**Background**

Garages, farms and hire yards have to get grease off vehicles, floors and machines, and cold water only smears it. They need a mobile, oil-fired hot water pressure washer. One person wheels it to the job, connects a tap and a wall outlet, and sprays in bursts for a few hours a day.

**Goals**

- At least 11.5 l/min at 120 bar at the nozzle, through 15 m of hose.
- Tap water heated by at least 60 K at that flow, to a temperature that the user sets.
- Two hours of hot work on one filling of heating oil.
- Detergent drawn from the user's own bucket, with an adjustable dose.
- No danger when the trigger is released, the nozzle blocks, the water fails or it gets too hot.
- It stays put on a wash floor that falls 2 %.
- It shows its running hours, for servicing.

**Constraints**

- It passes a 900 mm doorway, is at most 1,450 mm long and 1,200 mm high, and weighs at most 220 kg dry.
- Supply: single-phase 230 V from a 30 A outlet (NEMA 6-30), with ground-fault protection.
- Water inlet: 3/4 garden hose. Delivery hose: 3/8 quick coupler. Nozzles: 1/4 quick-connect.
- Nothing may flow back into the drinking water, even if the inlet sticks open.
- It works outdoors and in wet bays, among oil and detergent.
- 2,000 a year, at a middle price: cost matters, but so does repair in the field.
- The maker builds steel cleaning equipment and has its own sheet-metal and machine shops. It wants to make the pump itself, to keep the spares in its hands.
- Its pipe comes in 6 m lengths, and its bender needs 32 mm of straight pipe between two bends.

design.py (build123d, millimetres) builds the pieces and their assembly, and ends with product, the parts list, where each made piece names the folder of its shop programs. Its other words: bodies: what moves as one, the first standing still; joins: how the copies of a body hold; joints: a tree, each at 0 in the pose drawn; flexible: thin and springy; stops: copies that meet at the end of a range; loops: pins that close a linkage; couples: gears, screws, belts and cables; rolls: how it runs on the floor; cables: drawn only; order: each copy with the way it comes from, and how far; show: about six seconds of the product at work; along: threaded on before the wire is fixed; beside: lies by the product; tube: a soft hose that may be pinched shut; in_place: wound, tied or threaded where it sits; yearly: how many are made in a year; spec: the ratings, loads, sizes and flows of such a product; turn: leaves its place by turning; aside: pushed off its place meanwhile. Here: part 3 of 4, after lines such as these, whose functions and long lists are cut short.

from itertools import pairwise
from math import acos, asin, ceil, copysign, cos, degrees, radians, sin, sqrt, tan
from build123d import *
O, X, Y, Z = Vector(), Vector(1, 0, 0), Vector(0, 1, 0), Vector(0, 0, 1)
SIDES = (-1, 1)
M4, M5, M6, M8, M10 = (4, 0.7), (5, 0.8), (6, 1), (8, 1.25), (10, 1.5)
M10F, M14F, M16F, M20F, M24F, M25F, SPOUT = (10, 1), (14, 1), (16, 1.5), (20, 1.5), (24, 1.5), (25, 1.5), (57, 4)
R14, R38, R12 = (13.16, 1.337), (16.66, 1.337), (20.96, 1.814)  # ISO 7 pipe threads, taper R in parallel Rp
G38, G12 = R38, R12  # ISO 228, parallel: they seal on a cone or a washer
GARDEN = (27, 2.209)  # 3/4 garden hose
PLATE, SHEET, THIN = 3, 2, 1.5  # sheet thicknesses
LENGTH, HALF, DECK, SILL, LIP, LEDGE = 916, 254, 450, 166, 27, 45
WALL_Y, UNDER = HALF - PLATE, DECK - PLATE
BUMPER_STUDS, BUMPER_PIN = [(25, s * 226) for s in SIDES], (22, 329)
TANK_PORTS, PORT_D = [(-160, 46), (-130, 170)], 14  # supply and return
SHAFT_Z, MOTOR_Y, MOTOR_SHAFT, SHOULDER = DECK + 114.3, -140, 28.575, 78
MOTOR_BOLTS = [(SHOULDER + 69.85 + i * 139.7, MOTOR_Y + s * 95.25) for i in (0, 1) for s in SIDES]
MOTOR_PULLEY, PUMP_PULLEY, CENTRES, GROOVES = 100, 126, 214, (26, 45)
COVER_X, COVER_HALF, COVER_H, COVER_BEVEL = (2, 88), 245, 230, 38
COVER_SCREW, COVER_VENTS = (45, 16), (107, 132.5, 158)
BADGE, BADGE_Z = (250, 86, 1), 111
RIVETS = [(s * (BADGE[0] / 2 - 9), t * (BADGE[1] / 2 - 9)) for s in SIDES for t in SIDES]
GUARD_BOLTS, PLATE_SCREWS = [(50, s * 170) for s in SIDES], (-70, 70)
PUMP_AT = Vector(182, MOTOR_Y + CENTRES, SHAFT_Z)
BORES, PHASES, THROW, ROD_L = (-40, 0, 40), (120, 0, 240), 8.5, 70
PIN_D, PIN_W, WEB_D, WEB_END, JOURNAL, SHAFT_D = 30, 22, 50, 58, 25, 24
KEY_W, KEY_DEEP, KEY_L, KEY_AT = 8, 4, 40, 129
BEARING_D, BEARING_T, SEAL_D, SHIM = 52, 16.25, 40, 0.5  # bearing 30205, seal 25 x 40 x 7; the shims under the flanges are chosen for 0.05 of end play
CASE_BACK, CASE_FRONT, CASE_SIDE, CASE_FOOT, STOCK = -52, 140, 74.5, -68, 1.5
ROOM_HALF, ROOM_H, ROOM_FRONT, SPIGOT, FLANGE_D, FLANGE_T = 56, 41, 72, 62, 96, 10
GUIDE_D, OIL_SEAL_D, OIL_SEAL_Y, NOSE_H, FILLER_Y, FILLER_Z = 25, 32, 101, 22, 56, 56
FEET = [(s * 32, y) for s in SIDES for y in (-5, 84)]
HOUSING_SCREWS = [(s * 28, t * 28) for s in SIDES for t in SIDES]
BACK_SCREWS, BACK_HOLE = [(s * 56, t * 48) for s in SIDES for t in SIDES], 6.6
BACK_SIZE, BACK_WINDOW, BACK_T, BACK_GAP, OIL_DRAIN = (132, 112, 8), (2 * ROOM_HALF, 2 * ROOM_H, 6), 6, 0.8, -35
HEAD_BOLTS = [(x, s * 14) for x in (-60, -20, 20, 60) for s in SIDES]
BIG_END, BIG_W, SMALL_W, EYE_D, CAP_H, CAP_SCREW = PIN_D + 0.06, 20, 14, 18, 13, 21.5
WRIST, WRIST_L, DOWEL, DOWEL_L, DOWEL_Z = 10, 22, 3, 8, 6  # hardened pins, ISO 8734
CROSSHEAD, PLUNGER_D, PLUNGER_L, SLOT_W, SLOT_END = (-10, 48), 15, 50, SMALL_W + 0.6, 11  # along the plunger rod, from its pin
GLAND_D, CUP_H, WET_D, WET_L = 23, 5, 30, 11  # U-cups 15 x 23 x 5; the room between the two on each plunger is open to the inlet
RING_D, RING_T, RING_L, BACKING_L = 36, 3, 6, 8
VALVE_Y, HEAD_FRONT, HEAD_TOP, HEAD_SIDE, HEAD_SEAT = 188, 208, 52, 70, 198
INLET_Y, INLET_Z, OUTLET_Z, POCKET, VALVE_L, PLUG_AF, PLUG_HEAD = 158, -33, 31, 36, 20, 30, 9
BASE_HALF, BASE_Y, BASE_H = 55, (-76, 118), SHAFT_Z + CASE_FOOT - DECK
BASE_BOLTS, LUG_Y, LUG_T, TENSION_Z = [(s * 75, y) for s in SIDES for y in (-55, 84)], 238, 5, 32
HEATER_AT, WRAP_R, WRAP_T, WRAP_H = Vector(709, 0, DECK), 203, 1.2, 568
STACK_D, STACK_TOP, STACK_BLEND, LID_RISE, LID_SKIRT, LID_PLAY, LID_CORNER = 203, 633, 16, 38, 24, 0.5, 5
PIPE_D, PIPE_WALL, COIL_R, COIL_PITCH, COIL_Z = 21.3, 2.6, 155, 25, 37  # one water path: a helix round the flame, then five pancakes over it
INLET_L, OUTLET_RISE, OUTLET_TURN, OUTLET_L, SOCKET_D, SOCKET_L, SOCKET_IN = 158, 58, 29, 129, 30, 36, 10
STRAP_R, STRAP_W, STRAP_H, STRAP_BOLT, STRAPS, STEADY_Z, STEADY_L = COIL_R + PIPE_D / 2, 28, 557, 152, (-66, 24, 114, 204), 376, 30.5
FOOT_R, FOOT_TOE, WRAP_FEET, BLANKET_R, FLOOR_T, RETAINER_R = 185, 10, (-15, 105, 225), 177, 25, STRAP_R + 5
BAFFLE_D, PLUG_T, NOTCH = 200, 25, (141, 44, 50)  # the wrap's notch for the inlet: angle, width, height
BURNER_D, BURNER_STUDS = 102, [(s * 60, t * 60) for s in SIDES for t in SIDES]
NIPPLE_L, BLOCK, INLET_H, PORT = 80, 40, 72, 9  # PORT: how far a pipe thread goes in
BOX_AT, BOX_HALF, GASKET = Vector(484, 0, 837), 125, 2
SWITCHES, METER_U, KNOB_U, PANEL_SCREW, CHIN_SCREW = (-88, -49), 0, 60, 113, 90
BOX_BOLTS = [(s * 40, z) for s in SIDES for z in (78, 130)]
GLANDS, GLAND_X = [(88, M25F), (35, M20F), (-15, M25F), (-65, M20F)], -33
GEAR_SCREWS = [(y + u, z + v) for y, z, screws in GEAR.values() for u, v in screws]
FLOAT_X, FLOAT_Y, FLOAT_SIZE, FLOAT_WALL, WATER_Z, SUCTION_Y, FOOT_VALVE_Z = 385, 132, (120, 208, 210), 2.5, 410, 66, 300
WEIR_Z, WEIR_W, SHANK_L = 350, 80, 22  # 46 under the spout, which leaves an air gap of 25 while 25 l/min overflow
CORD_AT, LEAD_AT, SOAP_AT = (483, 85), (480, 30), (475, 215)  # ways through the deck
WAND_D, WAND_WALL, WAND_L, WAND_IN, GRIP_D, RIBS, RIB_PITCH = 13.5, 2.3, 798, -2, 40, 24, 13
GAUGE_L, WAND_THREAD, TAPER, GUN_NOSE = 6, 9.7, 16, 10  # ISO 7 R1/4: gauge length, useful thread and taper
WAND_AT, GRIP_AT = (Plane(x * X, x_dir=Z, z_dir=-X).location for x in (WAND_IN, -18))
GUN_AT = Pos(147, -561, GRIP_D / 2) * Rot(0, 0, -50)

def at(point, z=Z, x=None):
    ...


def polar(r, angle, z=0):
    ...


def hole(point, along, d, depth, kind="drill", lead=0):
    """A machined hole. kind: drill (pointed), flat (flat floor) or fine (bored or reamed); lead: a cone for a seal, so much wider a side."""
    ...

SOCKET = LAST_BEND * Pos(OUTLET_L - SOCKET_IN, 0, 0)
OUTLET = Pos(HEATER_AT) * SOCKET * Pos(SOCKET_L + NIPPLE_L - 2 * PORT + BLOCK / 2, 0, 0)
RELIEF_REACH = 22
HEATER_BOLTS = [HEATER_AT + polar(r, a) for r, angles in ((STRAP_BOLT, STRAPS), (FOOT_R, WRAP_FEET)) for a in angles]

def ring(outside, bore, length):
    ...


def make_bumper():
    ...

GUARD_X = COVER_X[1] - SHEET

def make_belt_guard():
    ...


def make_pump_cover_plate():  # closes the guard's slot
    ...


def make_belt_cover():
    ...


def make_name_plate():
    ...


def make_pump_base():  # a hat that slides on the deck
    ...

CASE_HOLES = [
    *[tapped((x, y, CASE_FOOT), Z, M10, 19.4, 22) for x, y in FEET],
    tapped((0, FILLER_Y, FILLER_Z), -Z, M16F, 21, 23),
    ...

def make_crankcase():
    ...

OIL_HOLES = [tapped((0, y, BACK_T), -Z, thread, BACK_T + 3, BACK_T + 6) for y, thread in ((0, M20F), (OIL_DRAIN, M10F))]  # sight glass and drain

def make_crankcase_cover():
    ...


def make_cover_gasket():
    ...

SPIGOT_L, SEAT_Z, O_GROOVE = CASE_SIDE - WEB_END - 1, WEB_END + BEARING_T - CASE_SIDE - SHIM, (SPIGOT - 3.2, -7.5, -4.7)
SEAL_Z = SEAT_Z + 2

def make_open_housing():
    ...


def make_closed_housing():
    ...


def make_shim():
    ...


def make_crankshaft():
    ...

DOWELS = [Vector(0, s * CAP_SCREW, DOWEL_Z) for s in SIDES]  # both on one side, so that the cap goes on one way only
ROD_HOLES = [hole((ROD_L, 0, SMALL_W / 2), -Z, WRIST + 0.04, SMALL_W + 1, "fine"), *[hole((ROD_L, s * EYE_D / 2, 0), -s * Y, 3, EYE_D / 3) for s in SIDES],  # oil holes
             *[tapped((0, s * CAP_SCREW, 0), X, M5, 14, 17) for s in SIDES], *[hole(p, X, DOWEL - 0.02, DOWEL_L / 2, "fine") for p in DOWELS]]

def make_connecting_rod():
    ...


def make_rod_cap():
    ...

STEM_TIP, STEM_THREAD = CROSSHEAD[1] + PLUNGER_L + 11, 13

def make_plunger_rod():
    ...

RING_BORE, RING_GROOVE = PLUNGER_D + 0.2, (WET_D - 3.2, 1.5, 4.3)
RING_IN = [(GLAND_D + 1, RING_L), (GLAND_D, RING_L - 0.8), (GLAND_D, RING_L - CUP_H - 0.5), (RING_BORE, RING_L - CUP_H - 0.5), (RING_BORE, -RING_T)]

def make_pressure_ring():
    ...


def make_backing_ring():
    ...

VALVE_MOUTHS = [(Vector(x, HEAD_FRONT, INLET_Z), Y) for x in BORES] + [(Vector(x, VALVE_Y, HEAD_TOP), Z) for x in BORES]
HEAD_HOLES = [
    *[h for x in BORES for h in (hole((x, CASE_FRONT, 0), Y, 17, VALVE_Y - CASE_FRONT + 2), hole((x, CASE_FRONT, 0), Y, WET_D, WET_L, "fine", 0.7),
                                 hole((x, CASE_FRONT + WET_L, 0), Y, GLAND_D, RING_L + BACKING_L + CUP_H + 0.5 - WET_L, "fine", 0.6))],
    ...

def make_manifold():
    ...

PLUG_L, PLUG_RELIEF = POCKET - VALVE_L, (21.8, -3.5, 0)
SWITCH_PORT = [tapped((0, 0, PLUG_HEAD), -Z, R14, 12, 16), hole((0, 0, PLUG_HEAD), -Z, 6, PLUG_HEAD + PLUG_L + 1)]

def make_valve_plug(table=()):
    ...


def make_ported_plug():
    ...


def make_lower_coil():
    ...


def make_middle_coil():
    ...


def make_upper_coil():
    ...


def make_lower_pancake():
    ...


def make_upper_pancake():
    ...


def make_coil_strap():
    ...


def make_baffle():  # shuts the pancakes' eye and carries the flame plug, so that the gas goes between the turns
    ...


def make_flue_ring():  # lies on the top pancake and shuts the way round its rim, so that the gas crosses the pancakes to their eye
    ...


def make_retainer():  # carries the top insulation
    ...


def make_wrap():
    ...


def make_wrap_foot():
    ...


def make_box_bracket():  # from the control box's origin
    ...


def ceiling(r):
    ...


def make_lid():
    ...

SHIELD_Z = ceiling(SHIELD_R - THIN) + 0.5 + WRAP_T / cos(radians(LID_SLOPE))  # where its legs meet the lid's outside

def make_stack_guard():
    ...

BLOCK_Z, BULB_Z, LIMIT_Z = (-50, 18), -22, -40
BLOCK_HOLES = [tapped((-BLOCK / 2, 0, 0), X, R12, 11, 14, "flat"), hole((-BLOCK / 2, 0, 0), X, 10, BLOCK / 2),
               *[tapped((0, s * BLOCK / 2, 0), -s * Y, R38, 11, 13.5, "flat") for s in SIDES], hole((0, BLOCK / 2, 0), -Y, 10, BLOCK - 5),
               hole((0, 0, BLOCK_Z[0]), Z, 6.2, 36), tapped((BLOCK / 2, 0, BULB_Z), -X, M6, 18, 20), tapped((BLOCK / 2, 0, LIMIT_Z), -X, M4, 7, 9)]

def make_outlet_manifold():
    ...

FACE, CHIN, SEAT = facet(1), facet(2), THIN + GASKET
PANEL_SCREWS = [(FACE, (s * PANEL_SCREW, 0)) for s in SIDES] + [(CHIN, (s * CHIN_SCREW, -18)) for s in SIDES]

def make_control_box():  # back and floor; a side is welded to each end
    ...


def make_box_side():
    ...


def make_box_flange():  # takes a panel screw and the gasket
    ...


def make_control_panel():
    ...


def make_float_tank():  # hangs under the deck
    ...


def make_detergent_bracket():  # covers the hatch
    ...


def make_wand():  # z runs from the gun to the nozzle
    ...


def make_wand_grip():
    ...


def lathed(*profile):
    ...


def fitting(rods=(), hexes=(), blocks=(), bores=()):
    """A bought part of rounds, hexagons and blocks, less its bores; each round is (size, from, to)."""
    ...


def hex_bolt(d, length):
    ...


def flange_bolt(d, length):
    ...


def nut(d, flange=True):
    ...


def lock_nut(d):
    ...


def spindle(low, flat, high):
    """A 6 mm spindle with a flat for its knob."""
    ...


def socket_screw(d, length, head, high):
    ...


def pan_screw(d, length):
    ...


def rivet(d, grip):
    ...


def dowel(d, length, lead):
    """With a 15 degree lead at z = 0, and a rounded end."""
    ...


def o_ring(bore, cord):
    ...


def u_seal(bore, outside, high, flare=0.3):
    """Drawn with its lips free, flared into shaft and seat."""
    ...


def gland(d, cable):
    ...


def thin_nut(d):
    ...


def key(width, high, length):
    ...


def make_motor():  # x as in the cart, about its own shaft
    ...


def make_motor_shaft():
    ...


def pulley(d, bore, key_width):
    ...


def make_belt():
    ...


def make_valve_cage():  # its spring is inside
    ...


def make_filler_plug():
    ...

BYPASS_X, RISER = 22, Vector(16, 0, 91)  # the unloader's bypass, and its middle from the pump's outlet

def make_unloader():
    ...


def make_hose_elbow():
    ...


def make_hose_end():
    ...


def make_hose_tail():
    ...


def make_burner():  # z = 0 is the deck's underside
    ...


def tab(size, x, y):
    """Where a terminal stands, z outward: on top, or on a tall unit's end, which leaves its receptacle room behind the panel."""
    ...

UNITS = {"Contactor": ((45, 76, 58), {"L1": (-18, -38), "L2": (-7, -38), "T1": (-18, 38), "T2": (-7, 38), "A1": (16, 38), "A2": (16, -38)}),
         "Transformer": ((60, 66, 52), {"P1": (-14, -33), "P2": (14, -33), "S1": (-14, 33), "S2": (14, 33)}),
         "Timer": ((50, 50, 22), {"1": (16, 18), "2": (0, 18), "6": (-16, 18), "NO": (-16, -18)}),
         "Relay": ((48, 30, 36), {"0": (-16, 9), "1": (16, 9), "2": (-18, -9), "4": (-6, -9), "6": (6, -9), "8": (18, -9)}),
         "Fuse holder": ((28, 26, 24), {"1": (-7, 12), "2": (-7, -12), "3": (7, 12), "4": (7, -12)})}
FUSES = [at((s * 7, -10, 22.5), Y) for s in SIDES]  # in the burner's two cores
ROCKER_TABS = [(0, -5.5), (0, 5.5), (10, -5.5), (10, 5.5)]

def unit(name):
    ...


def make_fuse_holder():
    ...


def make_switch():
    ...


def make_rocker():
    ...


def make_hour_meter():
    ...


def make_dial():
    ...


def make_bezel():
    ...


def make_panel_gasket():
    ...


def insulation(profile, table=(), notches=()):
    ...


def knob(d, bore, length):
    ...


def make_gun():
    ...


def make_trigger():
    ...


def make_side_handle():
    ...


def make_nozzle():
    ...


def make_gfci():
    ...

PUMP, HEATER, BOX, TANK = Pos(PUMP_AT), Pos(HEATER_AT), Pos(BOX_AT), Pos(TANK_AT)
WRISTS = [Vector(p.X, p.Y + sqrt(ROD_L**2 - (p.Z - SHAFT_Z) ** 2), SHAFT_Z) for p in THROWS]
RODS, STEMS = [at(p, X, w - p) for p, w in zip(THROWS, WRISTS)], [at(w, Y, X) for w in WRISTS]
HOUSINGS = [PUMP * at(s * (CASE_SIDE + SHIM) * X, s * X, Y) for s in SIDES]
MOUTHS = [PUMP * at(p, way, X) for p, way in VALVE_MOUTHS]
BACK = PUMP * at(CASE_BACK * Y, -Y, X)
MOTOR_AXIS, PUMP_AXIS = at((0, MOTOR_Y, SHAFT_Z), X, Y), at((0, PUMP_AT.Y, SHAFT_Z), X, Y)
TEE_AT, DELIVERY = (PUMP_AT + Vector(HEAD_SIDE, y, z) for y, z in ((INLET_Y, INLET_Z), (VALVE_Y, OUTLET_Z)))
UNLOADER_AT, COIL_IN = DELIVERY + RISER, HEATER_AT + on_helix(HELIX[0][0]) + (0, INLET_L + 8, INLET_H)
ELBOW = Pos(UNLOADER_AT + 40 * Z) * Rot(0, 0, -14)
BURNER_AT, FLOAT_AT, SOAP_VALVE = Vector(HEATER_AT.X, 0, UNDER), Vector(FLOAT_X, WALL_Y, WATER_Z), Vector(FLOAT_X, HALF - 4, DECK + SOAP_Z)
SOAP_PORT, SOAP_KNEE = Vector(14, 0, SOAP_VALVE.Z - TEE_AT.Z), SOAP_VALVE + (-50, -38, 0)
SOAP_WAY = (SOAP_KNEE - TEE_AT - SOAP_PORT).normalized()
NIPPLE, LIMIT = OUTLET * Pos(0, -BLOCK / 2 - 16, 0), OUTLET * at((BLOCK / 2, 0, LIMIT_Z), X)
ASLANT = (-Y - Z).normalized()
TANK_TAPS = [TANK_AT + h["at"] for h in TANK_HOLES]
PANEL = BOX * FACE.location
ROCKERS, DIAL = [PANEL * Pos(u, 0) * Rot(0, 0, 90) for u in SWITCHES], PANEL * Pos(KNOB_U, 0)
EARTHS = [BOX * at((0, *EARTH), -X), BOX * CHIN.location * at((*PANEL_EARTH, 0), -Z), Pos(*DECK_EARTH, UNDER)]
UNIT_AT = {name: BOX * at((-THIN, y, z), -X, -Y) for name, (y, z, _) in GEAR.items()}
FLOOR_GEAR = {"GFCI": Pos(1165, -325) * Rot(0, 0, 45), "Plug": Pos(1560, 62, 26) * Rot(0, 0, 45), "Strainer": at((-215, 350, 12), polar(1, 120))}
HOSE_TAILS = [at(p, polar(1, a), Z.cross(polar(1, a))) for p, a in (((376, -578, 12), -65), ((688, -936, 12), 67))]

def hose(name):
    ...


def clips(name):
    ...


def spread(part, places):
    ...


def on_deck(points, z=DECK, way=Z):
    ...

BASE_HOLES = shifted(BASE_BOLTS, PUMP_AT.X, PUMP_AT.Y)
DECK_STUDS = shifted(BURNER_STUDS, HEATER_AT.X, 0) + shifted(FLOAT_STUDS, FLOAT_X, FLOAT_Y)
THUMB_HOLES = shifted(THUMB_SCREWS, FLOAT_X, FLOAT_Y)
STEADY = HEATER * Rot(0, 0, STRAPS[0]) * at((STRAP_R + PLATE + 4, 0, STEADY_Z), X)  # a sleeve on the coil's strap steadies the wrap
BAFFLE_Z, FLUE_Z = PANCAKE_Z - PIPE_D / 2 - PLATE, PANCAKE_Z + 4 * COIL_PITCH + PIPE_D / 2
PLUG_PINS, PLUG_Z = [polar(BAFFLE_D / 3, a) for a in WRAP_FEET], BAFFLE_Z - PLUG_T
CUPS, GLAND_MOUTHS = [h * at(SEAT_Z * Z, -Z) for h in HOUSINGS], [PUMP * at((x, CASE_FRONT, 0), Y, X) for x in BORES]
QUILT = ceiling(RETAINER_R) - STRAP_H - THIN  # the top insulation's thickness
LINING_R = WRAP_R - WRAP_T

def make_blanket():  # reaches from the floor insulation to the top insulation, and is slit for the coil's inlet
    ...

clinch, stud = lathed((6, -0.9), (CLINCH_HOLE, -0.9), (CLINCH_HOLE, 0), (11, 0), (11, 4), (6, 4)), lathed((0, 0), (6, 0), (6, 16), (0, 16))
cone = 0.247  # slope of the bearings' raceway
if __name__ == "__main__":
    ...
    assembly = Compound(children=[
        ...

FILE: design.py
        *spread(lathed((10, 4), (22, 4), (22, 0), (PORT_D, 0), (PORT_D, -4.6), (17, -4.6), (13, -10), (10, -10)), [at(p, X) for p in TANK_TAPS]),  # Tank bushing
        at(TANK_TAPS[0], X, Z) * fitting([(10.8, -12 * Z, 6 * Z), (6.5, O, 48 * Z), (5, 15 * Z, 15 * Z + 22 * X)], blocks=[(9, 9, (4, 26), 2), ((19, 23), 3, (8, 36))], bores=[(4, -12 * Z, 48 * Z)]),  # Fuel valve-1
        at(TANK_TAPS[1], X) * fitting([(10.8, -12 * Z, 4 * Z), (15, 4 * Z, 26 * Z), (6.5, O, 48 * Z)], bores=[(4, -12 * Z, 48 * Z)]),  # Return barb-1

        Pos() * make_bumper(),  # Bumper-1
        *spread(nut(6), on_deck(BUMPER_STUDS, SILL - 2, -Z)),  # Bumper nut
        Pos(0, MOTOR_Y, SHAFT_Z) * make_motor(),  # Motor-1
        MOTOR_AXIS * make_motor_shaft(),  # Motor shaft-1
        *spread(flange_bolt(8, 20), on_deck(MOTOR_BOLTS, DECK + 4) + on_deck(BASE_HOLES, DECK + PLATE)),  # Deck bolt
        *spread(fitting(hexes=[(14, O, 6.5 * Z)], bores=[(8, O, 6.5 * Z)]), on_deck(MOTOR_BOLTS + BASE_HOLES, UNDER, -Z)),  # Deck bolt nut
        MOTOR_AXIS * at((0, MOTOR_SHAFT / 2 - 3.5, 45), Y, Z) * key(6.35, 6.35, 50),  # Motor key-1
        PUMP_AXIS * at((0, SHAFT_D / 2 - KEY_DEEP, PUMP_AT.X - KEY_AT), Y, Z) * key(KEY_W, 7, KEY_L),  # Pump key-1
        MOTOR_AXIS * pulley(MOTOR_PULLEY, MOTOR_SHAFT + 0.02, 6.37),  # Motor pulley-1
        PUMP_AXIS * pulley(PUMP_PULLEY, SHAFT_D + 0.02, 8.02),  # Pump pulley-1
        *spread(socket_screw(8, 12, 0, 0), [axis * at((d / 2 + 12, 0, 68), X) for axis, d in ((MOTOR_AXIS, MOTOR_SHAFT), (PUMP_AXIS, SHAFT_D - 0.01))]),  # Pulley screw
        *spread(make_belt(), [MOTOR_AXIS * Pos(0, 0, x) for x in GROOVES]),  # Belt
        Pos(0, 0, DECK) * make_belt_guard(),  # Belt guard-1
        *spread(clinch, [at((COVER_SCREW[0], s * (COVER_HALF - THIN - SHEET), DECK + COVER_SCREW[1]), -s * Y) for s in SIDES]
                + [at((COVER_X[1], PUMP_AT.Y, SHAFT_Z + z), X) for z in PLATE_SCREWS]),  # Guard nut
        *spread(flange_bolt(6, 16), on_deck(GUARD_BOLTS, DECK + SHEET)),  # Guard bolt
        *spread(nut(6), on_deck(GUARD_BOLTS, UNDER, -Z)),  # Guard bolt nut
        at((GUARD_X, PUMP_AT.Y, SHAFT_Z), -X, Y) * make_pump_cover_plate(),  # Pump cover plate-1
        Pos(0, 0, DECK) * make_belt_cover(),  # Belt cover-1
        *spread(flange_bolt(6, 10), [at((COVER_SCREW[0], s * COVER_HALF, DECK + COVER_SCREW[1]), s * Y) for s in SIDES]
                + [at((GUARD_X - SHEET, PUMP_AT.Y, SHAFT_Z + z), -X) for z in PLATE_SCREWS]),  # Cover screw
        at((COVER_X[0], 0, DECK + BADGE_Z), -X, Y) * make_name_plate(),  # Name plate-1
        *spread(rivet(4, BADGE[2] + THIN), [at((COVER_X[0] - BADGE[2], y, DECK + BADGE_Z + z), -X) for y, z in RIVETS]),  # Plate rivet
        Pos(PUMP_AT.X, PUMP_AT.Y, DECK) * make_pump_base(),  # Pump base-1
        *spread(hex_bolt(10, 20), [PUMP * at((x, y, CASE_FOOT - PLATE), -Z) for x, y in FEET]),  # Foot bolt
        at((PUMP_AT.X, LUG_Y, DECK + TENSION_Z), Y) * hex_bolt(8, 70),  # Tension bolt-1
        at((PUMP_AT.X, PUMP_AT.Y + BASE_Y[1] + 8 - PLATE, DECK + TENSION_Z), -Y) * nut(8, False),  # Tension nut-1
        PUMP * make_crankcase(),  # Crankcase-1
        PUMP * at(O, -X, Z) * make_crankshaft(),  # Crankshaft-1
        *spread(lathed((41, 0), (BEARING_D, 0), (BEARING_D, 13), (41 + 26 * cone, 13)), CUPS),  # Bearing cup
        *spread(lathed((JOURNAL, 1.25), (40.92 + 2.5 * cone, 1.25), (40.92 + 26 * cone, 13), (38, BEARING_T), (JOURNAL, BEARING_T)), CUPS),  # Bearing cone

        *spread(make_shim(), [h * Pos(0, 0, -SHIM) for h in HOUSINGS]),  # Shim
        HOUSINGS[0] * make_open_housing(),  # Open housing-1
        HOUSINGS[1] * make_closed_housing(),  # Closed housing-1
        HOUSINGS[0] * at((SEAL_Z + 7) * Z, -Z) * u_seal(JOURNAL, SEAL_D, 7),  # Shaft seal-1

        *spread(o_ring(58.4, 2), [h * Pos(0, 0, sum(O_GROOVE[1:]) / 2) for h in HOUSINGS]),  # Housing O-ring
        *spread(hex_bolt(6, 20), [h * Pos(x, y, FLANGE_T) for h in HOUSINGS for x, y in HOUSING_SCREWS]),  # Housing screw
        *spread(make_connecting_rod(), RODS),  # Connecting rod
        *spread(make_rod_cap(), RODS),  # Rod cap
        *spread(dowel(DOWEL, DOWEL_L, 0.5), [r * at(p + DOWEL_L / 2 * X, -X) for r in RODS for p in DOWELS]),  # Rod dowel
        *spread(socket_screw(5, 25, 8.5, 5), [r * at((-CAP_H, s * CAP_SCREW, 0), -X) for r in RODS for s in SIDES]),  # Rod screw
        *spread(make_plunger_rod(), STEMS),  # Plunger rod
        *spread(dowel(WRIST, WRIST_L, 1), [at(w - WRIST_L / 2 * X, X) for w in WRISTS]),  # Wrist pin
        *spread(ring(PLUNGER_D, 8.1, PLUNGER_L), [s * Pos(0, 0, CROSSHEAD[1] + 1) for s in STEMS]),  # Plunger
        *spread(ring(14, 8.2, 1), [s * Pos(0, 0, CROSSHEAD[1] + z) for z in (0, PLUNGER_L + 1) for s in STEMS]),  # Plunger ring
        *spread(nut(8, False), [s * Pos(0, 0, CROSSHEAD[1] + PLUNGER_L + 2) for s in STEMS]),  # Plunger nut
        *spread(u_seal(GUIDE_D - 0.05, OIL_SEAL_D, 5), [PUMP * at((x, OIL_SEAL_Y + 5, 0), -Y) for x in BORES]),  # Oil seal
        *spread(make_pressure_ring(), GLAND_MOUTHS),  # Pressure ring
        *spread(o_ring(RING_GROOVE[0] - 0.4, 2), [g * Pos(0, 0, sum(RING_GROOVE[1:]) / 2) for g in GLAND_MOUTHS]),  # Gland O-ring
        *spread(u_seal(PLUNGER_D, GLAND_D, CUP_H), [g * Pos(0, 0, RING_IN[2][1]) for g in GLAND_MOUTHS]),  # Low-pressure seal
        *spread(make_backing_ring(), [g * Pos(0, 0, RING_L) for g in GLAND_MOUTHS]),  # Backing ring
        *spread(u_seal(PLUNGER_D, GLAND_D, CUP_H, 0.7), [g * Pos(0, 0, RING_L + BACKING_L) for g in GLAND_MOUTHS]),  # Water seal
        PUMP * make_manifold(),  # Manifold-1
        *spread(socket_screw(8, 70, 13, 8), [PUMP * at((x, HEAD_SEAT, z), Y) for x, z in HEAD_BOLTS]),  # Manifold bolt
        *spread(make_valve_cage(), [m * Pos(0, 0, -POCKET) for m in MOUTHS]),  # Valve cage
        *spread(lathed((0, 7), (13, 7), (13, 8.5), (7, 9), (7, 12), (4, 12), (4, 16.5), (0, 16.5)), [m * Pos(0, 0, -POCKET) for m in MOUTHS]),  # Valve poppet
        *spread(o_ring(18, 2.5), [m * Pos(0, 0, 1.65 - POCKET) for m in MOUTHS]),  # Seat O-ring
        *spread(o_ring(21.4, 2.5), [m * Pos(0, 0, -1.75) for m in MOUTHS]),  # Plug O-ring
        *spread(make_valve_plug(), MOUTHS[:3] + MOUTHS[4:]),  # Valve plug
        MOUTHS[3] * make_ported_plug(),  # Ported plug-1
        BACK * make_cover_gasket(),  # Cover gasket-1
        BACK * Pos(0, 0, BACK_GAP) * make_crankcase_cover(),  # Crankcase cover-1
        *spread(socket_screw(6, 16, 10, 6), [BACK * Pos(x, y, BACK_T + BACK_GAP) for x, y in BACK_SCREWS]),  # Back screw
        BACK * Pos(0, 0, BACK_T + BACK_GAP) * fitting([(20, O, -7 * Z)], [(26, O, 7 * Z)], bores=[(15, 5 * Z, 7 * Z)]),  # Sight glass-1
        BACK * Pos(0, OIL_DRAIN, BACK_T + BACK_GAP) * ring(13.5, 10.2, 1),  # Drain ring-1
        BACK * Pos(0, OIL_DRAIN, BACK_T + BACK_GAP + 1) * fitting([(10, O, -8 * Z), (14, O, 3 * Z)], bores=[(5.5, -2 * Z, 3 * Z)]),  # Drain plug-1
        PUMP * Pos(0, FILLER_Y, FILLER_Z) * make_filler_plug(),  # Filler plug-1
        MOUTHS[3] * Pos(0, 0, PLUG_HEAD) * fitting([(R14[0], -PORT * Z, O), (19, O, 42 * Z), (15, (0, -50, 50), (0, -64, 50))], [(22, O, 10 * Z)], [(13, (-52, 14), (38, 68), 4)]),  # Pressure switch-1
        Pos(DELIVERY) * fitting([(R38[0], -PORT * X, 8 * X), (R38[0], (16, 0, 0), (16, 0, 57 + PORT))], [(23, (16, 0, 22), (16, 0, 36)), (23, (16, 0, 42), (16, 0, 57))],
                                [((4, 28), 12, 12, 3)], [(9, -PORT * X, 18 * X), (9, (16, 0, 0), (16, 0, 57 + PORT))]),  # Riser-1
        Pos(UNLOADER_AT) * make_unloader(),  # Unloader-1
        at(UNLOADER_AT + (BYPASS_X, -22, 0), -Y) * fitting([(R38[0], -PORT * Z, O), (13, O, 48 * Z), (21, 19 * Z, 25 * Z)], [(23, O, 16 * Z)], bores=[(9, -PORT * Z, 48 * Z)]),  # Bypass barb-1
        at(UNLOADER_AT + (BYPASS_X, 22, 0), Y) * fitting([(R38[0], -PORT * Z, O), (10, O, 26 * Z)], [(23, O, 16 * Z)]),  # Thermal protector-1
        ELBOW * make_hose_elbow(),  # Hose elbow-1
        *spread(make_hose_end(), [Pos(COIL_IN)]),  # Hose end
        Pos(TEE_AT) * fitting([(R12[0], -11 * X, O), (13, O, 86 * X), (13, 38 * X, (38, -40, 0)), (12, SOAP_PORT.X * X, SOAP_PORT - 6 * Z), (6.5, SOAP_PORT, SOAP_PORT + 30 * SOAP_WAY)], [(26, O, 62 * X)],
                              bores=[(10, -11 * X, 86 * X), (9, 38 * X, (38, -40, 0)), (5, SOAP_PORT.X * X, SOAP_PORT - 3 * Z), (4, SOAP_PORT, SOAP_PORT + 30 * SOAP_WAY)]),  # Inlet tee-1
        Pos(FLOAT_X, SUCTION_Y, FOOT_VALVE_Z) * fitting([(13, O, 24 * Z), (28, O, -34 * Z), (20, O, -52 * Z)], bores=[(10, -52 * Z, 24 * Z)]),  # Foot valve-1
        Pos(FLOAT_X, FLOAT_Y, UNDER) * make_float_tank(),  # Float tank-1
        *spread(nut(6), on_deck(DECK_STUDS[:4], UNDER - 5, -Z)),  # Burner nut
        *spread(lock_nut(6), on_deck(DECK_STUDS[4:], UNDER - 3, -Z)),  # Tank nut
        Pos(FLOAT_AT) * fitting([(G12[0], O, SHANK_L * Y), (22, O, -45 * Y), (13, -34 * Y, (0, -34, -14)), (4, (-8, -53, 0), (8, -53, 0))], [(26, O, -8 * Y)],
                                [((s * 4.2, s * 7), (-58, -40), 5) for s in SIDES], [(9, SHANK_L * Y, -37 * Y), (9, -34 * Y, (0, -34, -14))]),  # Float valve-1
        Pos(FLOAT_AT) * fitting([(12, (-4, -53, 0), (4, -53, 0)), (5, (0, -57, -3), (0, -100, -80))], blocks=[(28, (-152, -78), (-122, -72), 12)], bores=[(4.2, (-5, -53, 0), (5, -53, 0))]),  # Float-1
        at(FLOAT_AT + PLATE * Y, Y) * fitting(hexes=[(30, O, 6 * Z)], bores=[(G12[0], O, 6 * Z)]),  # Back nut-1
        at(FLOAT_AT + (SHANK_L - 0.2) * Y, Y) * ring(18.5, 11, 2),  # Inlet washer-1
        at(FLOAT_AT + (SHANK_L - 11) * Y, Y) * fitting([(34, 16 * Z, 36 * Z), (24, O, 16 * Z)], [(27, O, 12 * Z)], bores=[(G12[0], O, 12.6 * Z), (12, O, 36 * Z), (GARDEN[0], 24 * Z, 36 * Z)]),  # Water inlet-1
        Pos(FLOAT_X, FLOAT_Y, DECK) * make_detergent_bracket(),  # Detergent bracket-1
        *spread(fitting([(6, O, -10 * Z), (13, O, 10 * Z)], blocks=[(15, 4, (6, 17), 3)]), on_deck(THUMB_HOLES, DECK + 2)),  # Thumb screw
        Pos(SOAP_VALVE) * fitting([(14, O, 9 * Y), (6.5, (-30, -38, 0), (30, -38, 0))], [(18, O, -48 * Y)], bores=[(4, (-30, -38, 0), (30, -38, 0)), (6.1, 9 * Y, -12 * Y)]),  # Metering valve-1
        at(SOAP_VALVE, Y, X) * spindle(-11.9, 13, 24),  # Metering needle-1
        at(SOAP_VALVE + 2 * Y, Y) * thin_nut(14),  # Metering nut-1
        at(SOAP_VALVE + 11 * Y, Y, X) * knob(29, 6, 19),  # Metering knob-1
        HEATER * make_lower_coil(),  # Lower coil-1
        HEATER * make_middle_coil(),  # Middle coil-1
        HEATER * make_upper_coil(),  # Upper coil-1
        HEATER * make_lower_pancake(),  # Lower pancake-1
        HEATER * make_upper_pancake(),  # Upper pancake-1
        HEATER * SOCKET * fitting([(SOCKET_D, O, SOCKET_L * X)], bores=[(PIPE_D + 0.3, O, SOCKET_IN * X), (15, O, SOCKET_L * X), (R12[0], (SOCKET_L - 14) * X, SOCKET_L * X)]),  # Outlet socket-1
        *spread(make_coil_strap(), [HEATER * Rot(0, 0, a) for a in STRAPS]),  # Coil strap
        HEATER * Pos(0, 0, BAFFLE_Z) * make_baffle(),  # Baffle-1
        HEATER * Pos(0, 0, PLUG_Z) * insulation([(0, 0), (BAFFLE_D, 0), (BAFFLE_D, PLUG_T), (0, PLUG_T)], [hole(p, Z, 5, PLUG_T) for p in PLUG_PINS]),  # Flame plug-1
        *spread(fitting([(38, O, -Z), (5, O, PLUG_T * Z)]), [HEATER * Pos(p + PLUG_Z * Z) for p in PLUG_PINS]),  # Plug pin
        HEATER * Pos(0, 0, FLUE_Z) * make_flue_ring(),  # Flue ring-1
        HEATER * Pos(0, 0, STRAP_H) * make_retainer(),  # Retainer-1
        HEATER * make_wrap(),  # Wrap-1
        *spread(make_wrap_foot(), [HEATER * Rot(0, 0, a) for a in WRAP_FEET]),  # Wrap foot
        *spread(clinch, [Pos(p + t * Z) for p, t in zip(HEATER_BOLTS, [PLATE] * len(STRAPS) + [SHEET] * len(WRAP_FEET))]),  # Heater nut
        *spread(flange_bolt(6, 12), [at(p - PLATE * Z, -Z) for p in HEATER_BOLTS]),  # Heater bolt
        STEADY * fitting(hexes=[(9, O, -4 * Z)], bores=[(5, O, -4 * Z)]),  # Wrap nut-1
        STEADY * ring(8, 5.3, STEADY_L),  # Wrap sleeve-1
        STEADY * Pos(0, 0, STEADY_L) * pan_screw(5, 35),  # Wrap screw-1
        HEATER * insulation([(BURNER_D + 2, 0), (400, 0), (400, FLOOR_T), (BURNER_D + 2, FLOOR_T)], (), [((STRAP_BOLT - 13, STRAP_R + 4), a) for a in STRAPS] + [((FOOT_R - 11, WRAP_R), a) for a in WRAP_FEET]),  # Floor insulation-1
        HEATER * make_blanket(),  # Blanket-1
        HEATER * insulation([(2 * r, ceiling(r) - t) for r, t in ((STACK_D / 2 + 2, 0), (LINING_R, 0), (LINING_R, QUILT), (STACK_D / 2 + 2, QUILT))]),  # Top insulation-1
        HEATER * at(STACK_TOP * Z, -Z) * make_lid(),  # Lid-1
        HEATER * Pos(0, 0, SHIELD_Z) * make_stack_guard(),  # Stack guard-1
        Pos(BURNER_AT) * make_burner(),  # Burner-1
        Pos(COIL_IN - INLET_H * Z) * fitting([(SOCKET_D, O, -18 * Y), (G38[0], O, INLET_H * Z)], [(22, 10 * Z, (INLET_H - 12) * Z)], [(15, (-8, 13), 15, 3)],
                                             [(PIPE_D + 0.3, -8 * Y, -18 * Y), (10, -8 * Y, 3 * Y), (9, O, INLET_H * Z)]),  # Inlet elbow-1
        HEATER * SOCKET * at((SOCKET_L - PORT) * X, X) * ring(R12[0], 12, NIPPLE_L),  # Outlet pipe-1
        OUTLET * make_outlet_manifold(),  # Outlet manifold-1
        OUTLET * Pos(0, BLOCK / 2 + RELIEF_REACH, 0) * fitting([(R38[0], O, (-RELIEF_REACH - PORT) * Y), (10, O, -36 * Z), (15, 90 * Z, 95 * Z)], [(22, O, 90 * Z)], [(13, 13, 12, 2)],
                                                              [(8, -8 * Y, -40 * Y), (7, -4 * Z, -36 * Z), (8, 89 * Z, 95 * Z)]),  # Relief valve-1
        NIPPLE * fitting([(R38[0], O, (16 + PORT) * Y), (14.8, O, 50 * ASLANT), (30, 40 * ASLANT, 68 * ASLANT)], [(22, 8 * ASLANT, 38 * ASLANT), (24, 68 * ASLANT, 84 * ASLANT)], [(12, 12, 12, 5)],
                         [(8, O, 30 * Y), (8, -3 * ASLANT, 84 * ASLANT), (R38[0], 73 * ASLANT, 84 * ASLANT)]),  # Outlet coupler-1
        LIMIT * fitting([(4, O, -5 * Z), (16, O, 14 * Z), (4, O, 18 * Z)], [(17, O, 4 * Z)], [(3.15, (s * 5, s * 5.8), (14, 22)) for s in SIDES]),  # Limit switch-1
        OUTLET * Pos(0, 0, BLOCK_Z[0] - 8) * lathed((0, 0), (6, 0), (6, 42), (0, 42)),  # Thermostat bulb-1
        OUTLET * at((15, 0, BULB_Z), X) * socket_screw(6, 12, 0, 0),  # Bulb screw-1
        BOX * make_box_bracket(),  # Box bracket-1
        *spread(clinch, [BOX * at((2, y, z), X) for y, z in BOX_BOLTS]),  # Bracket nut
        BOX * make_control_box(),  # Control box-1
        *spread(make_box_side(), [BOX * at(y * Y, -Y, X) for y in (THIN - BOX_HALF, BOX_HALF)]),  # Box side
        *spread(make_box_flange(), [PANEL * Rot(0, 0, 90 + 90 * s) * Pos(PANEL_SCREW, 0, -SEAT - THIN) for s in SIDES]),  # Box flange
        *spread(clinch, [BOX * plane.location * at((u, v, -SEAT - THIN), -Z) for plane, (u, v) in PANEL_SCREWS]),  # Panel nut
        *spread(flange_bolt(6, 12), [BOX * at((-THIN, y, z), -X) for y, z in BOX_BOLTS] + [BOX * plane.location * Pos(*p) for plane, p in PANEL_SCREWS]),  # Box screw
        *spread(ring(12, 6.4, GASKET), [BOX * plane.location * Pos(u, v, -SEAT) for plane, (u, v) in PANEL_SCREWS]),  # Panel spacer
        *spread(stud, EARTHS),  # Earth stud
        *spread(nut(6), [e * Pos(0, 0, t) for e, t in zip(EARTHS, (THIN, THIN, PLATE))]),  # Earth nut
        *spread(gland(25, 15), [BOX * at((GLAND_X, GLANDS[0][0], 0), -Z), Pos(*CORD_AT, DECK)]),  # Cord gland
        BOX * at((GLAND_X, GLANDS[2][0], 0), -Z) * gland(25, 15),  # Signal gland-1
        *spread(thin_nut(25), [*[BOX * Pos(GLAND_X, y, THIN) for y, _ in GLANDS[::2]], at((*CORD_AT, UNDER), -Z)]),  # Cord gland nut
        *spread(gland(20, 11), [BOX * at((GLAND_X, y, 0), -Z) for y, _ in GLANDS[1::2]]),  # Lead gland
        *spread(thin_nut(20), [BOX * Pos(GLAND_X, y, THIN) for y, _ in GLANDS[1::2]]),  # Lead gland nut
        UNIT_AT["Contactor"] * unit("Contactor"),  # Contactor-1
        UNIT_AT["Transformer"] * unit("Transformer"),  # Transformer-1
        UNIT_AT["Timer"] * unit("Timer"),  # Timer-1
        UNIT_AT["Relay"] * unit("Relay"),  # Relay-1
        UNIT_AT["Fuse holder"] * make_fuse_holder(),  # Fuse holder-1

        *spread(fitting([(5.2, O, 20 * Z)]), [UNIT_AT["Fuse holder"] * f for f in FUSES]),  # Fuse
        *spread(pan_screw(4.2, 9.5), [BOX * at((-THIN - 4, y, z), -X) for y, z in GEAR_SCREWS]),  # Unit screw
        BOX * make_control_panel(),  # Control panel-1
        BOX * make_panel_gasket(),  # Panel gasket-1
        *spread(make_switch(), ROCKERS),  # Switch
        *spread(make_rocker(), ROCKERS),  # Rocker
        PANEL * Pos(METER_U, 0) * make_hour_meter(),  # Hour meter-1

        DIAL * Pos(0, 0, -THIN) * fitting(blocks=[(22, 18, (-30, 0)), *[((s * 7, s * 13), (-26, -18), (-24.4, -23.6)) for s in SIDES]],
                                         bores=[(6.1, O, -10 * Z), *[(4, s * 14 * X, (s * 14, 0, -7)) for s in SIDES]]),  # Thermostat-1
        DIAL * spindle(-11.4, 7, 18),  # Thermostat spindle-1
        DIAL * make_bezel(),  # Bezel-1
        *spread(pan_screw(4, 8), [DIAL * Pos(s * 14, 0, 1.5) for s in SIDES]),  # Bezel screw
        DIAL * make_dial(),  # Dial-1
        Pos() * hose("Pressure hose"),  # Pressure hose-1
        Pos() * hose("Bypass hose"),  # Bypass hose-1
        Pos() * hose("Suction hose"),  # Suction hose-1
        Pos() * hose("Drain hose"),  # Drain hose-1
        Pos() * hose("Detergent hose"),  # Detergent hose-1
        Pos() * hose("Fuel hose"),  # Fuel hose-1
        Pos() * hose("Return hose"),  # Return hose-1
        *clips("Large clip"),  # Large clip
        *clips("Drain clip"),  # Drain clip
        *clips("Small clip"),  # Small clip
        GUN_AT * make_gun(),  # Gun-1
        GUN_AT * make_trigger(),  # Trigger-1
        GUN_AT * WAND_AT * make_wand(),  # Wand-1
        GUN_AT * GRIP_AT * make_wand_grip(),  # Wand grip-1
        GUN_AT * Pos(-353, 0) * make_side_handle(),  # Side handle-1
        GUN_AT * at((8 - WAND_L) * X, -X) * fitting([(25, 14 * Z, 24 * Z), (30, 24 * Z, 54 * Z)], [(21, O, 14 * Z)], bores=[(R14[0], O, 12 * Z), (7, O, 54 * Z), (11.8, 38 * Z, 54 * Z)]),  # Coupler-1
        GUN_AT * at((-46 - WAND_L) * X, -X) * make_nozzle(),  # Nozzle-1
        *spread(make_hose_tail(), HOSE_TAILS),  # Hose tail
        FLOOR_GEAR["Strainer"] * fitting([(20, O, 48 * Z), *[(24, z * Z, (z + 4) * Z) for z in range(0, 48, 11)]], bores=[(6, O, 48 * Z)]),  # Strainer-1
        FLOOR_GEAR["GFCI"] * make_gfci(),  # GFCI-1
        FLOOR_GEAR["Plug"] * fitting([(52, -16 * Y, 16 * Y), (24, O, -70 * X), (5, (12, 0, 0), (12, -46, 0))], blocks=[((-14, -4), (-42, 0), (s * 10, s * 12)) for s in SIDES]),  # Plug-1
    ])


# ---------------------------------------------------------------- Product


def n(name, last=1, first=1):
    return [f"{name}-{k}" for k in range(first, last + 1)]


def male(thread, a, b):
    return {"male": True, "d": thread[0], "pitch": thread[1], "from": Vector(a), "to": Vector(b)}


def female(thread, a, b):
    return male(thread, a, b) | {"male": False}


def threads_of(table):
    return [female(h["thread"], h["at"], h["at"] + h["along"] * h["length"]) for h in table if "thread" in h]


def made(material, finish, *names, threads=()):
    return {name: {"folder": name.lower().replace(" ", "_"), "material": material, "finish": finish} | ({"threads": threads} if threads else {}) for name in names}


def standard(what, *names, **more):
    return {name: {"bought": what, **more} for name in names}


def bought(what, material, finish, grams, *names, threads=(), **more):
    return standard(what, *names, material=material, finish=finish, grams=grams, **more, **({"threads": threads} if threads else {}))


def flanged(thread, length, *names):
    d = thread[0]
    if length:
        return bought(f"hex flange bolt M{d} x {length}, class 8.8, zinc plated, DIN 6921", "steel, class 8.8", ZINC, 0.1 * d * length, *names, threads=[male(thread, O, -length * Z)])
    return bought(f"serrated flange nut M{d}, class 8, zinc plated, DIN 6923", "steel", ZINC, d - 2, *names, threads=[female(thread, O, d * Z)])


def pipe_end(thread, face=O, way=-Z):
    return male(thread, face, Vector(face) + PORT * way)


def pairs(kind, first, second):
    """Joins of each copy in the first list to its partner, or to the only one, in the second."""
    return [[a, second[k * len(second) // len(first)], kind] for k, a in enumerate(first)]


def put(copies, way=None, travel=40):
    return {"put": copies} | ({"from": way, "travel": travel} if way else {})


def each(copies, ways, travel=40):
    return [put([c], w, travel) for c, w in zip(copies, ways)]


def led(copies, *path):
    return {"put": copies, "path": path}


def laid(*copies):
    return [{"put": [c], "in_place": "threaded"} for c in copies]


def group(name, way, travel, *steps):
    return [{"group": name, "steps": list(steps)}, put(["@" + name], way, travel)]


def hinge(name, point, axis, on="frame", **more):
    return {"name": name, "type": "hinge", "on": on, "moves": name, "at": point, "axis": axis, **more}


def axis_of(place):
    return place.z_axis.direction


def cable(d, finish, *points):
    points = [Vector(p) for p in points]
    ways = [(b - a).normalized() for a, b in zip([points[0], *points], [*points[1:], points[-1]])]
    return {"d": d, "finish": finish, "through": [["frame", p, w] for p, w in zip(points, ways)]}


def loops(x, y, r, d, start, sweep):
    """Slack coiled on the floor, each turn lying on the one before."""
    return [Vector(x, y) + polar(r + d * 0.6 * sin(radians(a * 0.7)), start + a, d / 2 + d * 0.9 * abs(a) / 360) for a in range(0, sweep, 45 if sweep > 0 else -45)]


def terminal(name):
    """A wire's first points, from a terminal's tip outward."""
    part, pin = name.replace("_", " ").split(".")
    if part in UNITS:
        place = UNIT_AT[part] * tab(UNITS[part][0], *UNITS[part][1][pin]) * Pos(0, 0, 8)
    elif part == "gland":
        place = BOX * Pos(GLAND_X, GLANDS[int(pin)][0], 8)
    elif part == "earth":
        place = EARTHS[int(pin)] * Pos(0, 0, 14)
    elif part == "stat":
        place = DIAL * at((10 * SIDES[int(pin)], -26, -24 - THIN), -Y)
    else:
        body, tabs, deep = {"pump": (ROCKERS[0], ROCKER_TABS, 26), "burner": (ROCKERS[1], ROCKER_TABS, 26), "meter": (PANEL * Pos(METER_U, 0), [(-8, 0), (8, 0)], 35)}[part]
        place = body * at((*tabs[int(pin)], -deep), -Z)
    tip, out = place.position, axis_of(place)
    return [tip, tip + 12 * out] + [tip + 16 * out - 20 * X] * (part in ("Contactor", "Transformer"))  # these come forward round their unit


def wire(finish, run):
    a, b = map(terminal, run.split(">"))
    return cable(2.5 if finish.split()[0] in ("red", "blue") else 3.6, finish, *a, *b[::-1])


def below_box(k):
    return [BOX_AT + (GLAND_X, GLANDS[k][0], z) for z in (8, -30, -70)]


# Glands: 0 the cord, 1 the burner, 3 the motor, 2 the capillary, the deck's earth, the unloader's switch, and pressure and limit switch in series
# Black and white carry 230 V, red and blue 24 V; the cores of a cable are drawn from its gland on
WIRING = {
    "black rubber": "gland.0>Contactor.L1 Contactor.L1>Transformer.P1 Contactor.T1>gland.3 Contactor.T1>Fuse_holder.1 Fuse_holder.2>Relay.6 Relay.8>gland.1",
    "white plastic": "gland.0>Contactor.L2 Contactor.L2>Transformer.P2 Contactor.T2>gland.3 Contactor.T2>Fuse_holder.3 Fuse_holder.4>Relay.2 Relay.4>gland.1",
    "red plastic": "Transformer.S1>pump.2 pump.0>Timer.1 Timer.NO>Contactor.A1 pump.0>burner.2 Contactor.A1>meter.0 burner.0>Relay.0 burner.0>gland.2 gland.2>stat.0 stat.1>gland.1 Timer.1>gland.2 gland.2>Timer.6",
    "blue plastic": "Transformer.S2>pump.3 pump.1>Timer.2 Timer.2>Contactor.A2 pump.1>burner.3 burner.3>meter.1 burner.1>Relay.1 Relay.1>gland.1",
    "green plastic": "gland.0>earth.0 earth.0>gland.3 earth.0>gland.1 earth.0>earth.1 earth.0>gland.2"}

STEEL, DRAWN, STAINLESS, BRASS, ZINC = "mild steel S235", "steel DC01", "stainless steel 304", "brass", "zinc steel"
RED, BLACK, PLASTIC, RUBBER = "#b3201c paint", "#26272a paint", "black plastic", "black rubber"
ACROSS, THREE = [-Y, Y] * 2, range(1, 4)
BEARING, WHEEL = "single-row tapered bearing 25 x 52 x 16.25, 30 kN", "turf wheel 12 x 4, steel rim, 5/8 ball-bearing hub, 135 kg"
MOTOR, CHECK = "motor 230 V 3.7 kW 1750 rpm, single phase, NEMA 184T, with thermal cut-out", "check valve cartridge 22 x 20, spring loaded, 280 bar"
ROCKER, STAT = "sealed rocker switch 32 x 25, cut-out 30.2 x 22.2, 2-pole, 16 A", "capillary thermostat 30-120 C, 16 A, tube 2000"
GUN, FLOAT, NEEDLE = "trigger gun 345 bar 39 l/min, spring-closed ball valve", "float valve G1/2", "needle metering valve, 1/4 hose"
TIP = "quick coupler R1/4 with nozzle, size 04.5, 25 degrees"
HOSE_KINDS = {"Pressure hose": "compact two-wire hose, 330 bar,", "Suction hose": "wire-helix suction hose"}
PLUG_THREAD = [male(M24F, -PLUG_L * Z + 2 * Z, PLUG_RELIEF[1] * Z)]
MOUTH_WAYS = [way for _, way in VALVE_MOUTHS]
PLUGS = n("Valve plug", 3) + n("Ported plug") + n("Valve plug", 5, 4)
WIDE, OUT = OUTLET.y_axis.direction, OUTLET.x_axis.direction
ALONG_WAND = GUN_AT.x_axis.direction
PIPES = ["Lower coil", "Middle coil", "Upper coil", "Lower pancake", "Upper pancake"]
COIL = [f"{name}-1" for name in PIPES]

product = {
    "name": "Oil-fired hot water pressure washer",
    "yearly": 2000,
    "pieces": {
        **made(STEEL, RED, "Chassis", "Post", "Beam", "Tank stop", "Tension lug"), **made("structural steel S355", RED, "Axle"),
        **made(DRAWN, RED, "Wrap", "Wrap foot", "Box bracket", "Belt cover"),
        **made(STEEL, BLACK, "Bumper", "Handle", "Hose hook", "Wand holder", "Belt guard", "Pump cover plate", "Pump base", "Detergent bracket"),
        **made(DRAWN, BLACK, "Lid", "Stack guard", "Control box", "Box side", "Box flange", "Control panel"),
        **made(STEEL, ZINC, "Spacer"), **made("structural steel S355", ZINC, "Brake lever", "Brake link", "Brake shoe"),
        **made(STEEL, BLACK, *PIPES, "Coil strap"),
        **made(STAINLESS, "stainless steel", "Baffle", "Retainer"),
        **made("brass C360", BRASS, "Outlet manifold", threads=threads_of(BLOCK_HOLES)),
        **made("aluminium 5052-H32", "aluminium", "Name plate"),
        **made("aluminium 5052-H32", "aluminium", "Crankcase cover", threads=threads_of(OIL_HOLES)),
        **made("aluminium A356", "aluminium", "Crankcase", threads=threads_of(CASE_HOLES)),
        **made("aluminium 6061-T6", "aluminium", "Open housing", "Closed housing"), **made(DRAWN, "steel", "Shim"),
        **made("aluminium A356", "aluminium", "Connecting rod", threads=threads_of(ROD_HOLES)), **made("aluminium A356", "aluminium", "Rod cap"),
        **made("alloy steel 42CrMo4", "ground steel", "Crankshaft"),
        **made("stainless steel 303", "stainless steel", "Plunger rod", threads=[male(M8, STEM_TIP * Z, (STEM_TIP - STEM_THREAD) * Z)]),
        **made("brass CW617N", BRASS, "Manifold", threads=threads_of(HEAD_HOLES)),
        **made("brass C360", BRASS, "Pressure ring", "Backing ring"),
        **made("brass C360", BRASS, "Valve plug", threads=PLUG_THREAD),
        **made("brass C360", BRASS, "Ported plug", threads=PLUG_THREAD + threads_of(SWITCH_PORT)),
        **made("rubber NBR", RUBBER, "Cover gasket"),
        **made("HDPE", "#3a3b3e plastic", "Fuel tank"),
        **made("PP", "white plastic", "Float tank"),
        **made("PA6-GF30", PLASTIC, "Wand grip"),
        **made(STAINLESS, "stainless steel", "Wand", threads=[male(R14, O, WAND_THREAD * Z), male(R14, (WAND_L + WAND_IN) * Z, (WAND_L + WAND_IN - WAND_THREAD) * Z)]),
        **made(STAINLESS, "stainless steel", "Flue ring"),
        **standard("STUD M6x16", "Stud", "Earth stud"),
        **standard("CLINCH M6", "Deck nut", "Guard nut", "Heater nut", "Bracket nut", "Panel nut"),
        **standard("ISO4026 M6x6", "Collar screw"), **standard("ISO4026 M8x12", "Pulley screw"), **standard("ISO4026 M6x12", "Bulb screw"),
        **standard("ISO4762 M10x16", "Brake stop"), **standard("ISO4762 M5x25", "Rod screw"), **standard("ISO4762 M6x16", "Back screw"), **standard("ISO4762 M8x70", "Manifold bolt"),
        **standard("ISO4017 M10x20", "Foot bolt"), **standard("ISO4017 M8x70", "Tension bolt"), **standard("ISO4017 M6x20", "Housing screw"),
        **standard("ISO7045 M5x35", "Wrap screw"), **standard("ISO7045 M4x8", "Bezel screw"), **standard("TAPPING 4.2x9.5", "Unit screw"),
        **standard("ISO4032 M8", "Plunger nut", material="stainless steel 316", finish="stainless steel"),
        **bought("hardened dowel pin 10 m6 x 22, steel, ISO 8734", "bearing steel 100Cr6", "ground steel", 13.5, "Wrist pin"),
        **bought("hardened dowel pin 3 m6 x 8, steel, ISO 8734", "bearing steel 100Cr6", "ground steel", 0.4, "Rod dowel"),
        **bought("wave washer DIN 137 B12, 13 x 24 x 1.2, 2.5 high when free", "spring steel", "blackened steel", 3, "Wave washer"),
        **standard("ORING 26.4x2", "Gland O-ring", material="rubber NBR"), **standard("ISO7040 M8", "Handle nut"), **standard("ISO7040 M6", "Tank nut"),
        **standard("RIVET 6x12.5", "Brake rivet"), **standard("RIVET 4x2.5", "Plate rivet"),
        **standard("ORING 58.4x2", "Housing O-ring", material="rubber NBR"), **standard("ORING 18x2.5", "Seat O-ring", material="rubber NBR"), **standard("ORING 21.4x2.5", "Plug O-ring", material="rubber NBR"),
        **flanged(M6, 0, "Bumper nut", "Guard bolt nut", "Burner nut", "Earth nut"), **flanged(M10, 0, "Brake nut"),
        **bought("hexagon weld nut M8, DIN 929", "steel", RED, 5, "Deck bolt nut", threads=[female(M8, O, 6.5 * Z)]), **bought("hexagon weld nut M8", "steel", BLACK, 5, "Tension nut", threads=[female(M8, O, 6.8 * Z)]),
        **flanged(M8, 20, "Deck bolt"), **flanged(M6, 16, "Guard bolt"), **flanged(M6, 10, "Cover screw"), **flanged(M6, 12, "Heater bolt", "Box screw"),
        **bought("short-neck carriage bolt M8 x 50", "steel", ZINC, 23, "Handle bolt", threads=[male(M8, -50 * Z, -28 * Z)]),
        **bought("shoulder screw 12 x 12, M10", "steel", ZINC, 36, "Pivot screw", threads=[male(M10, -12 * Z, -28 * Z)]),
        **standard("STUD M6x8", "Bumper pin", finish=RED), **bought("hexagon weld nut M5", "steel", BLACK, 2, "Wrap nut", threads=[female(M5, O, -4 * Z)]),
        **bought("spacer washer 6.4 x 12 x 2", "aluminium", "aluminium", 0.4, "Panel spacer"),
        **bought("flat sealing ring DIN 7603 8 x 14 x 1, copper", "copper", "copper", 0.9, "Plunger ring"), **bought("flat sealing ring DIN 7603 10 x 13.5 x 1, copper", "copper", "copper", 0.5, "Drain ring"),
        **bought("screw plug DIN908 M10x1, steel, hexagon socket 5", "steel", ZINC, 7, "Drain plug", threads=[male(M10F, O, -8 * Z)]),
        **bought("spacer washer 12.5 x 30 x 4", "PA6", "white plastic", 3, "Pivot washer"), **bought("hardened washer 10.5 x 30 x 2.5, 300 HV, ISO 7093", "steel", ZINC, 12, "Seat washer"),
        **bought("steel spacer 8 x 5.3 x 30.5", "steel", ZINC, 8, "Wrap sleeve"),
        **bought("wing screw M6 x 10", "steel", PLASTIC, 6, "Thumb screw", threads=[male(M6, O, -10 * Z)]),
        **bought("shaft collar 5/8", "steel", ZINC, 38, "Collar", threads=[female(M6, (8, 0, 6), (14, 0, 6))]),
        **bought(WHEEL, "steel", "light grey paint", 1500, "Rim"), **bought(WHEEL, "rubber", RUBBER, 2100, "Tyre"),
        **bought("rubber grommet 25 x 19, 3 mm panel", "rubber", RUBBER, 3, "Grommet", flexible=True),
        **bought("rubber grommet for a 16 mm hole, 16 x 11, 3 mm panel", "rubber", RUBBER, 1.5, "Nozzle grommet", flexible=True),
        **bought("spin-weld filler spout 57", "HDPE", PLASTIC, 16, "Filler spout", threads=[male(SPOUT, 2 * Z, 18 * Z)]),
        **bought("vented fuel cap 57 with gasket", "HDPE", PLASTIC, 60, "Fuel cap", threads=[female(SPOUT, O, -16 * Z)]),
        **bought("fuel tank bushing 14 x 10", "rubber NBR", RUBBER, 2, "Tank bushing", flexible=True),
        **bought("fuel shut-off valve, 1/4 hose", BRASS, BRASS, 45, "Fuel valve"), **bought("double barb 3/8 x 1/4", BRASS, BRASS, 30, "Return barb"),
        **bought(MOTOR, "steel", "#4b5560 paint", 41000, "Motor"), **bought(MOTOR, "steel", "steel", 700, "Motor shaft"),
        **bought("key 1/4 x 1/4 x 2", "steel C45", "steel", 15, "Motor key"), **bought("parallel key DIN6885 A 8 x 7 x 40, steel C45", "steel C45", "steel", 17, "Pump key"),
        **bought("V pulley 2BK40, bore 1-1/8", "cast iron", "dark grey paint", 1800, "Motor pulley", threads=[female(M8, (14.3, 0, 68), (27, 0, 68))]),
        **bought("V pulley 2BK52, bore 24", "cast iron", "dark grey paint", 3050, "Pump pulley", threads=[female(M8, (12, 0, 68), (27, 0, 68))]),
        **bought("cogged V-belt BX28", "rubber", RUBBER, 130, "Belt", flexible=True),
        **bought(BEARING, "bearing steel 100Cr6", "ground steel", 50, "Bearing cup"), **bought(BEARING, "bearing steel 100Cr6", "ground steel", 100, "Bearing cone"),
        **bought("radial lip seal 25 x 40 x 7", "rubber NBR", RUBBER, 12, "Shaft seal"),
        **bought("oil seal 25 x 32 x 5", "rubber NBR", RUBBER, 2, "Oil seal"), **bought("U-cup water seal 15 x 23 x 5, 280 bar", "rubber NBR", RUBBER, 2, "Water seal"),
        **bought("U-cup water seal 15 x 23 x 5, 10 bar", "rubber NBR", RUBBER, 2, "Low-pressure seal"),
        **bought("ground ceramic plunger sleeve 15 x 50", "alumina ceramic", "white plastic", 24, "Plunger"),
        **bought(CHECK, "stainless steel 316", "stainless steel", 14, "Valve cage"), **bought(CHECK, "stainless steel 316", "stainless steel", 3, "Valve poppet"),
        **bought("oil sight glass M20 x 1.5 with O-ring", "aluminium", "aluminium", 14, "Sight glass", threads=[male(M20F, O, -7 * Z)]),
        **bought("oil filler plug M16 x 1.5 with O-ring and breather", "PA6", "yellow plastic", 15, "Filler plug", threads=[male(M16F, O, -10 * Z)]),
        **bought("pressure switch R1/4, 25 bar, normally open", BRASS, PLASTIC, 190, "Pressure switch", threads=[pipe_end(R14)]),
        **bought("swivel elbow R3/8", "steel", ZINC, 170, "Riser", threads=[pipe_end(R38, O, -X), pipe_end(R38, (16, 0, 57), Z)]),
        **bought("unloader valve Rp3/8, outlet G3/8 with cone seat, 250 bar, with switch", BRASS, BRASS, 1100, "Unloader",
                 threads=[female(R38, -34 * Z, -22 * Z), male(G38, 40 * Z, 30 * Z), *[female(R38, (BYPASS_X, s * 22, 0), (BYPASS_X, s * 11, 0)) for s in SIDES]]),
        **bought("swivel barb R3/8 x 1/2 hose", BRASS, BRASS, 80, "Bypass barb", threads=[pipe_end(R38)]),
        **bought("thermal protector R3/8, 63 C", BRASS, BRASS, 70, "Thermal protector", threads=[pipe_end(R38)]),
        **bought("crimp elbow with swivel nut G3/8 x 3/8 hose", "steel", ZINC, 190, "Hose elbow", threads=[female(G38, -PORT * Z, O)]),
        **bought("crimp fitting with swivel nut G3/8 x 3/8 hose", "steel", ZINC, 130, "Hose end", threads=[female(G38, -PORT * Z, O)]), **bought("crimp fitting R3/8 on the 15 m delivery hose", "steel", ZINC, 130, "Hose tail"),
        **bought("barbed tee R1/2 with a 1/4 elbow barb", BRASS, BRASS, 280, "Inlet tee", threads=[male(R12, O, -11 * X)]),
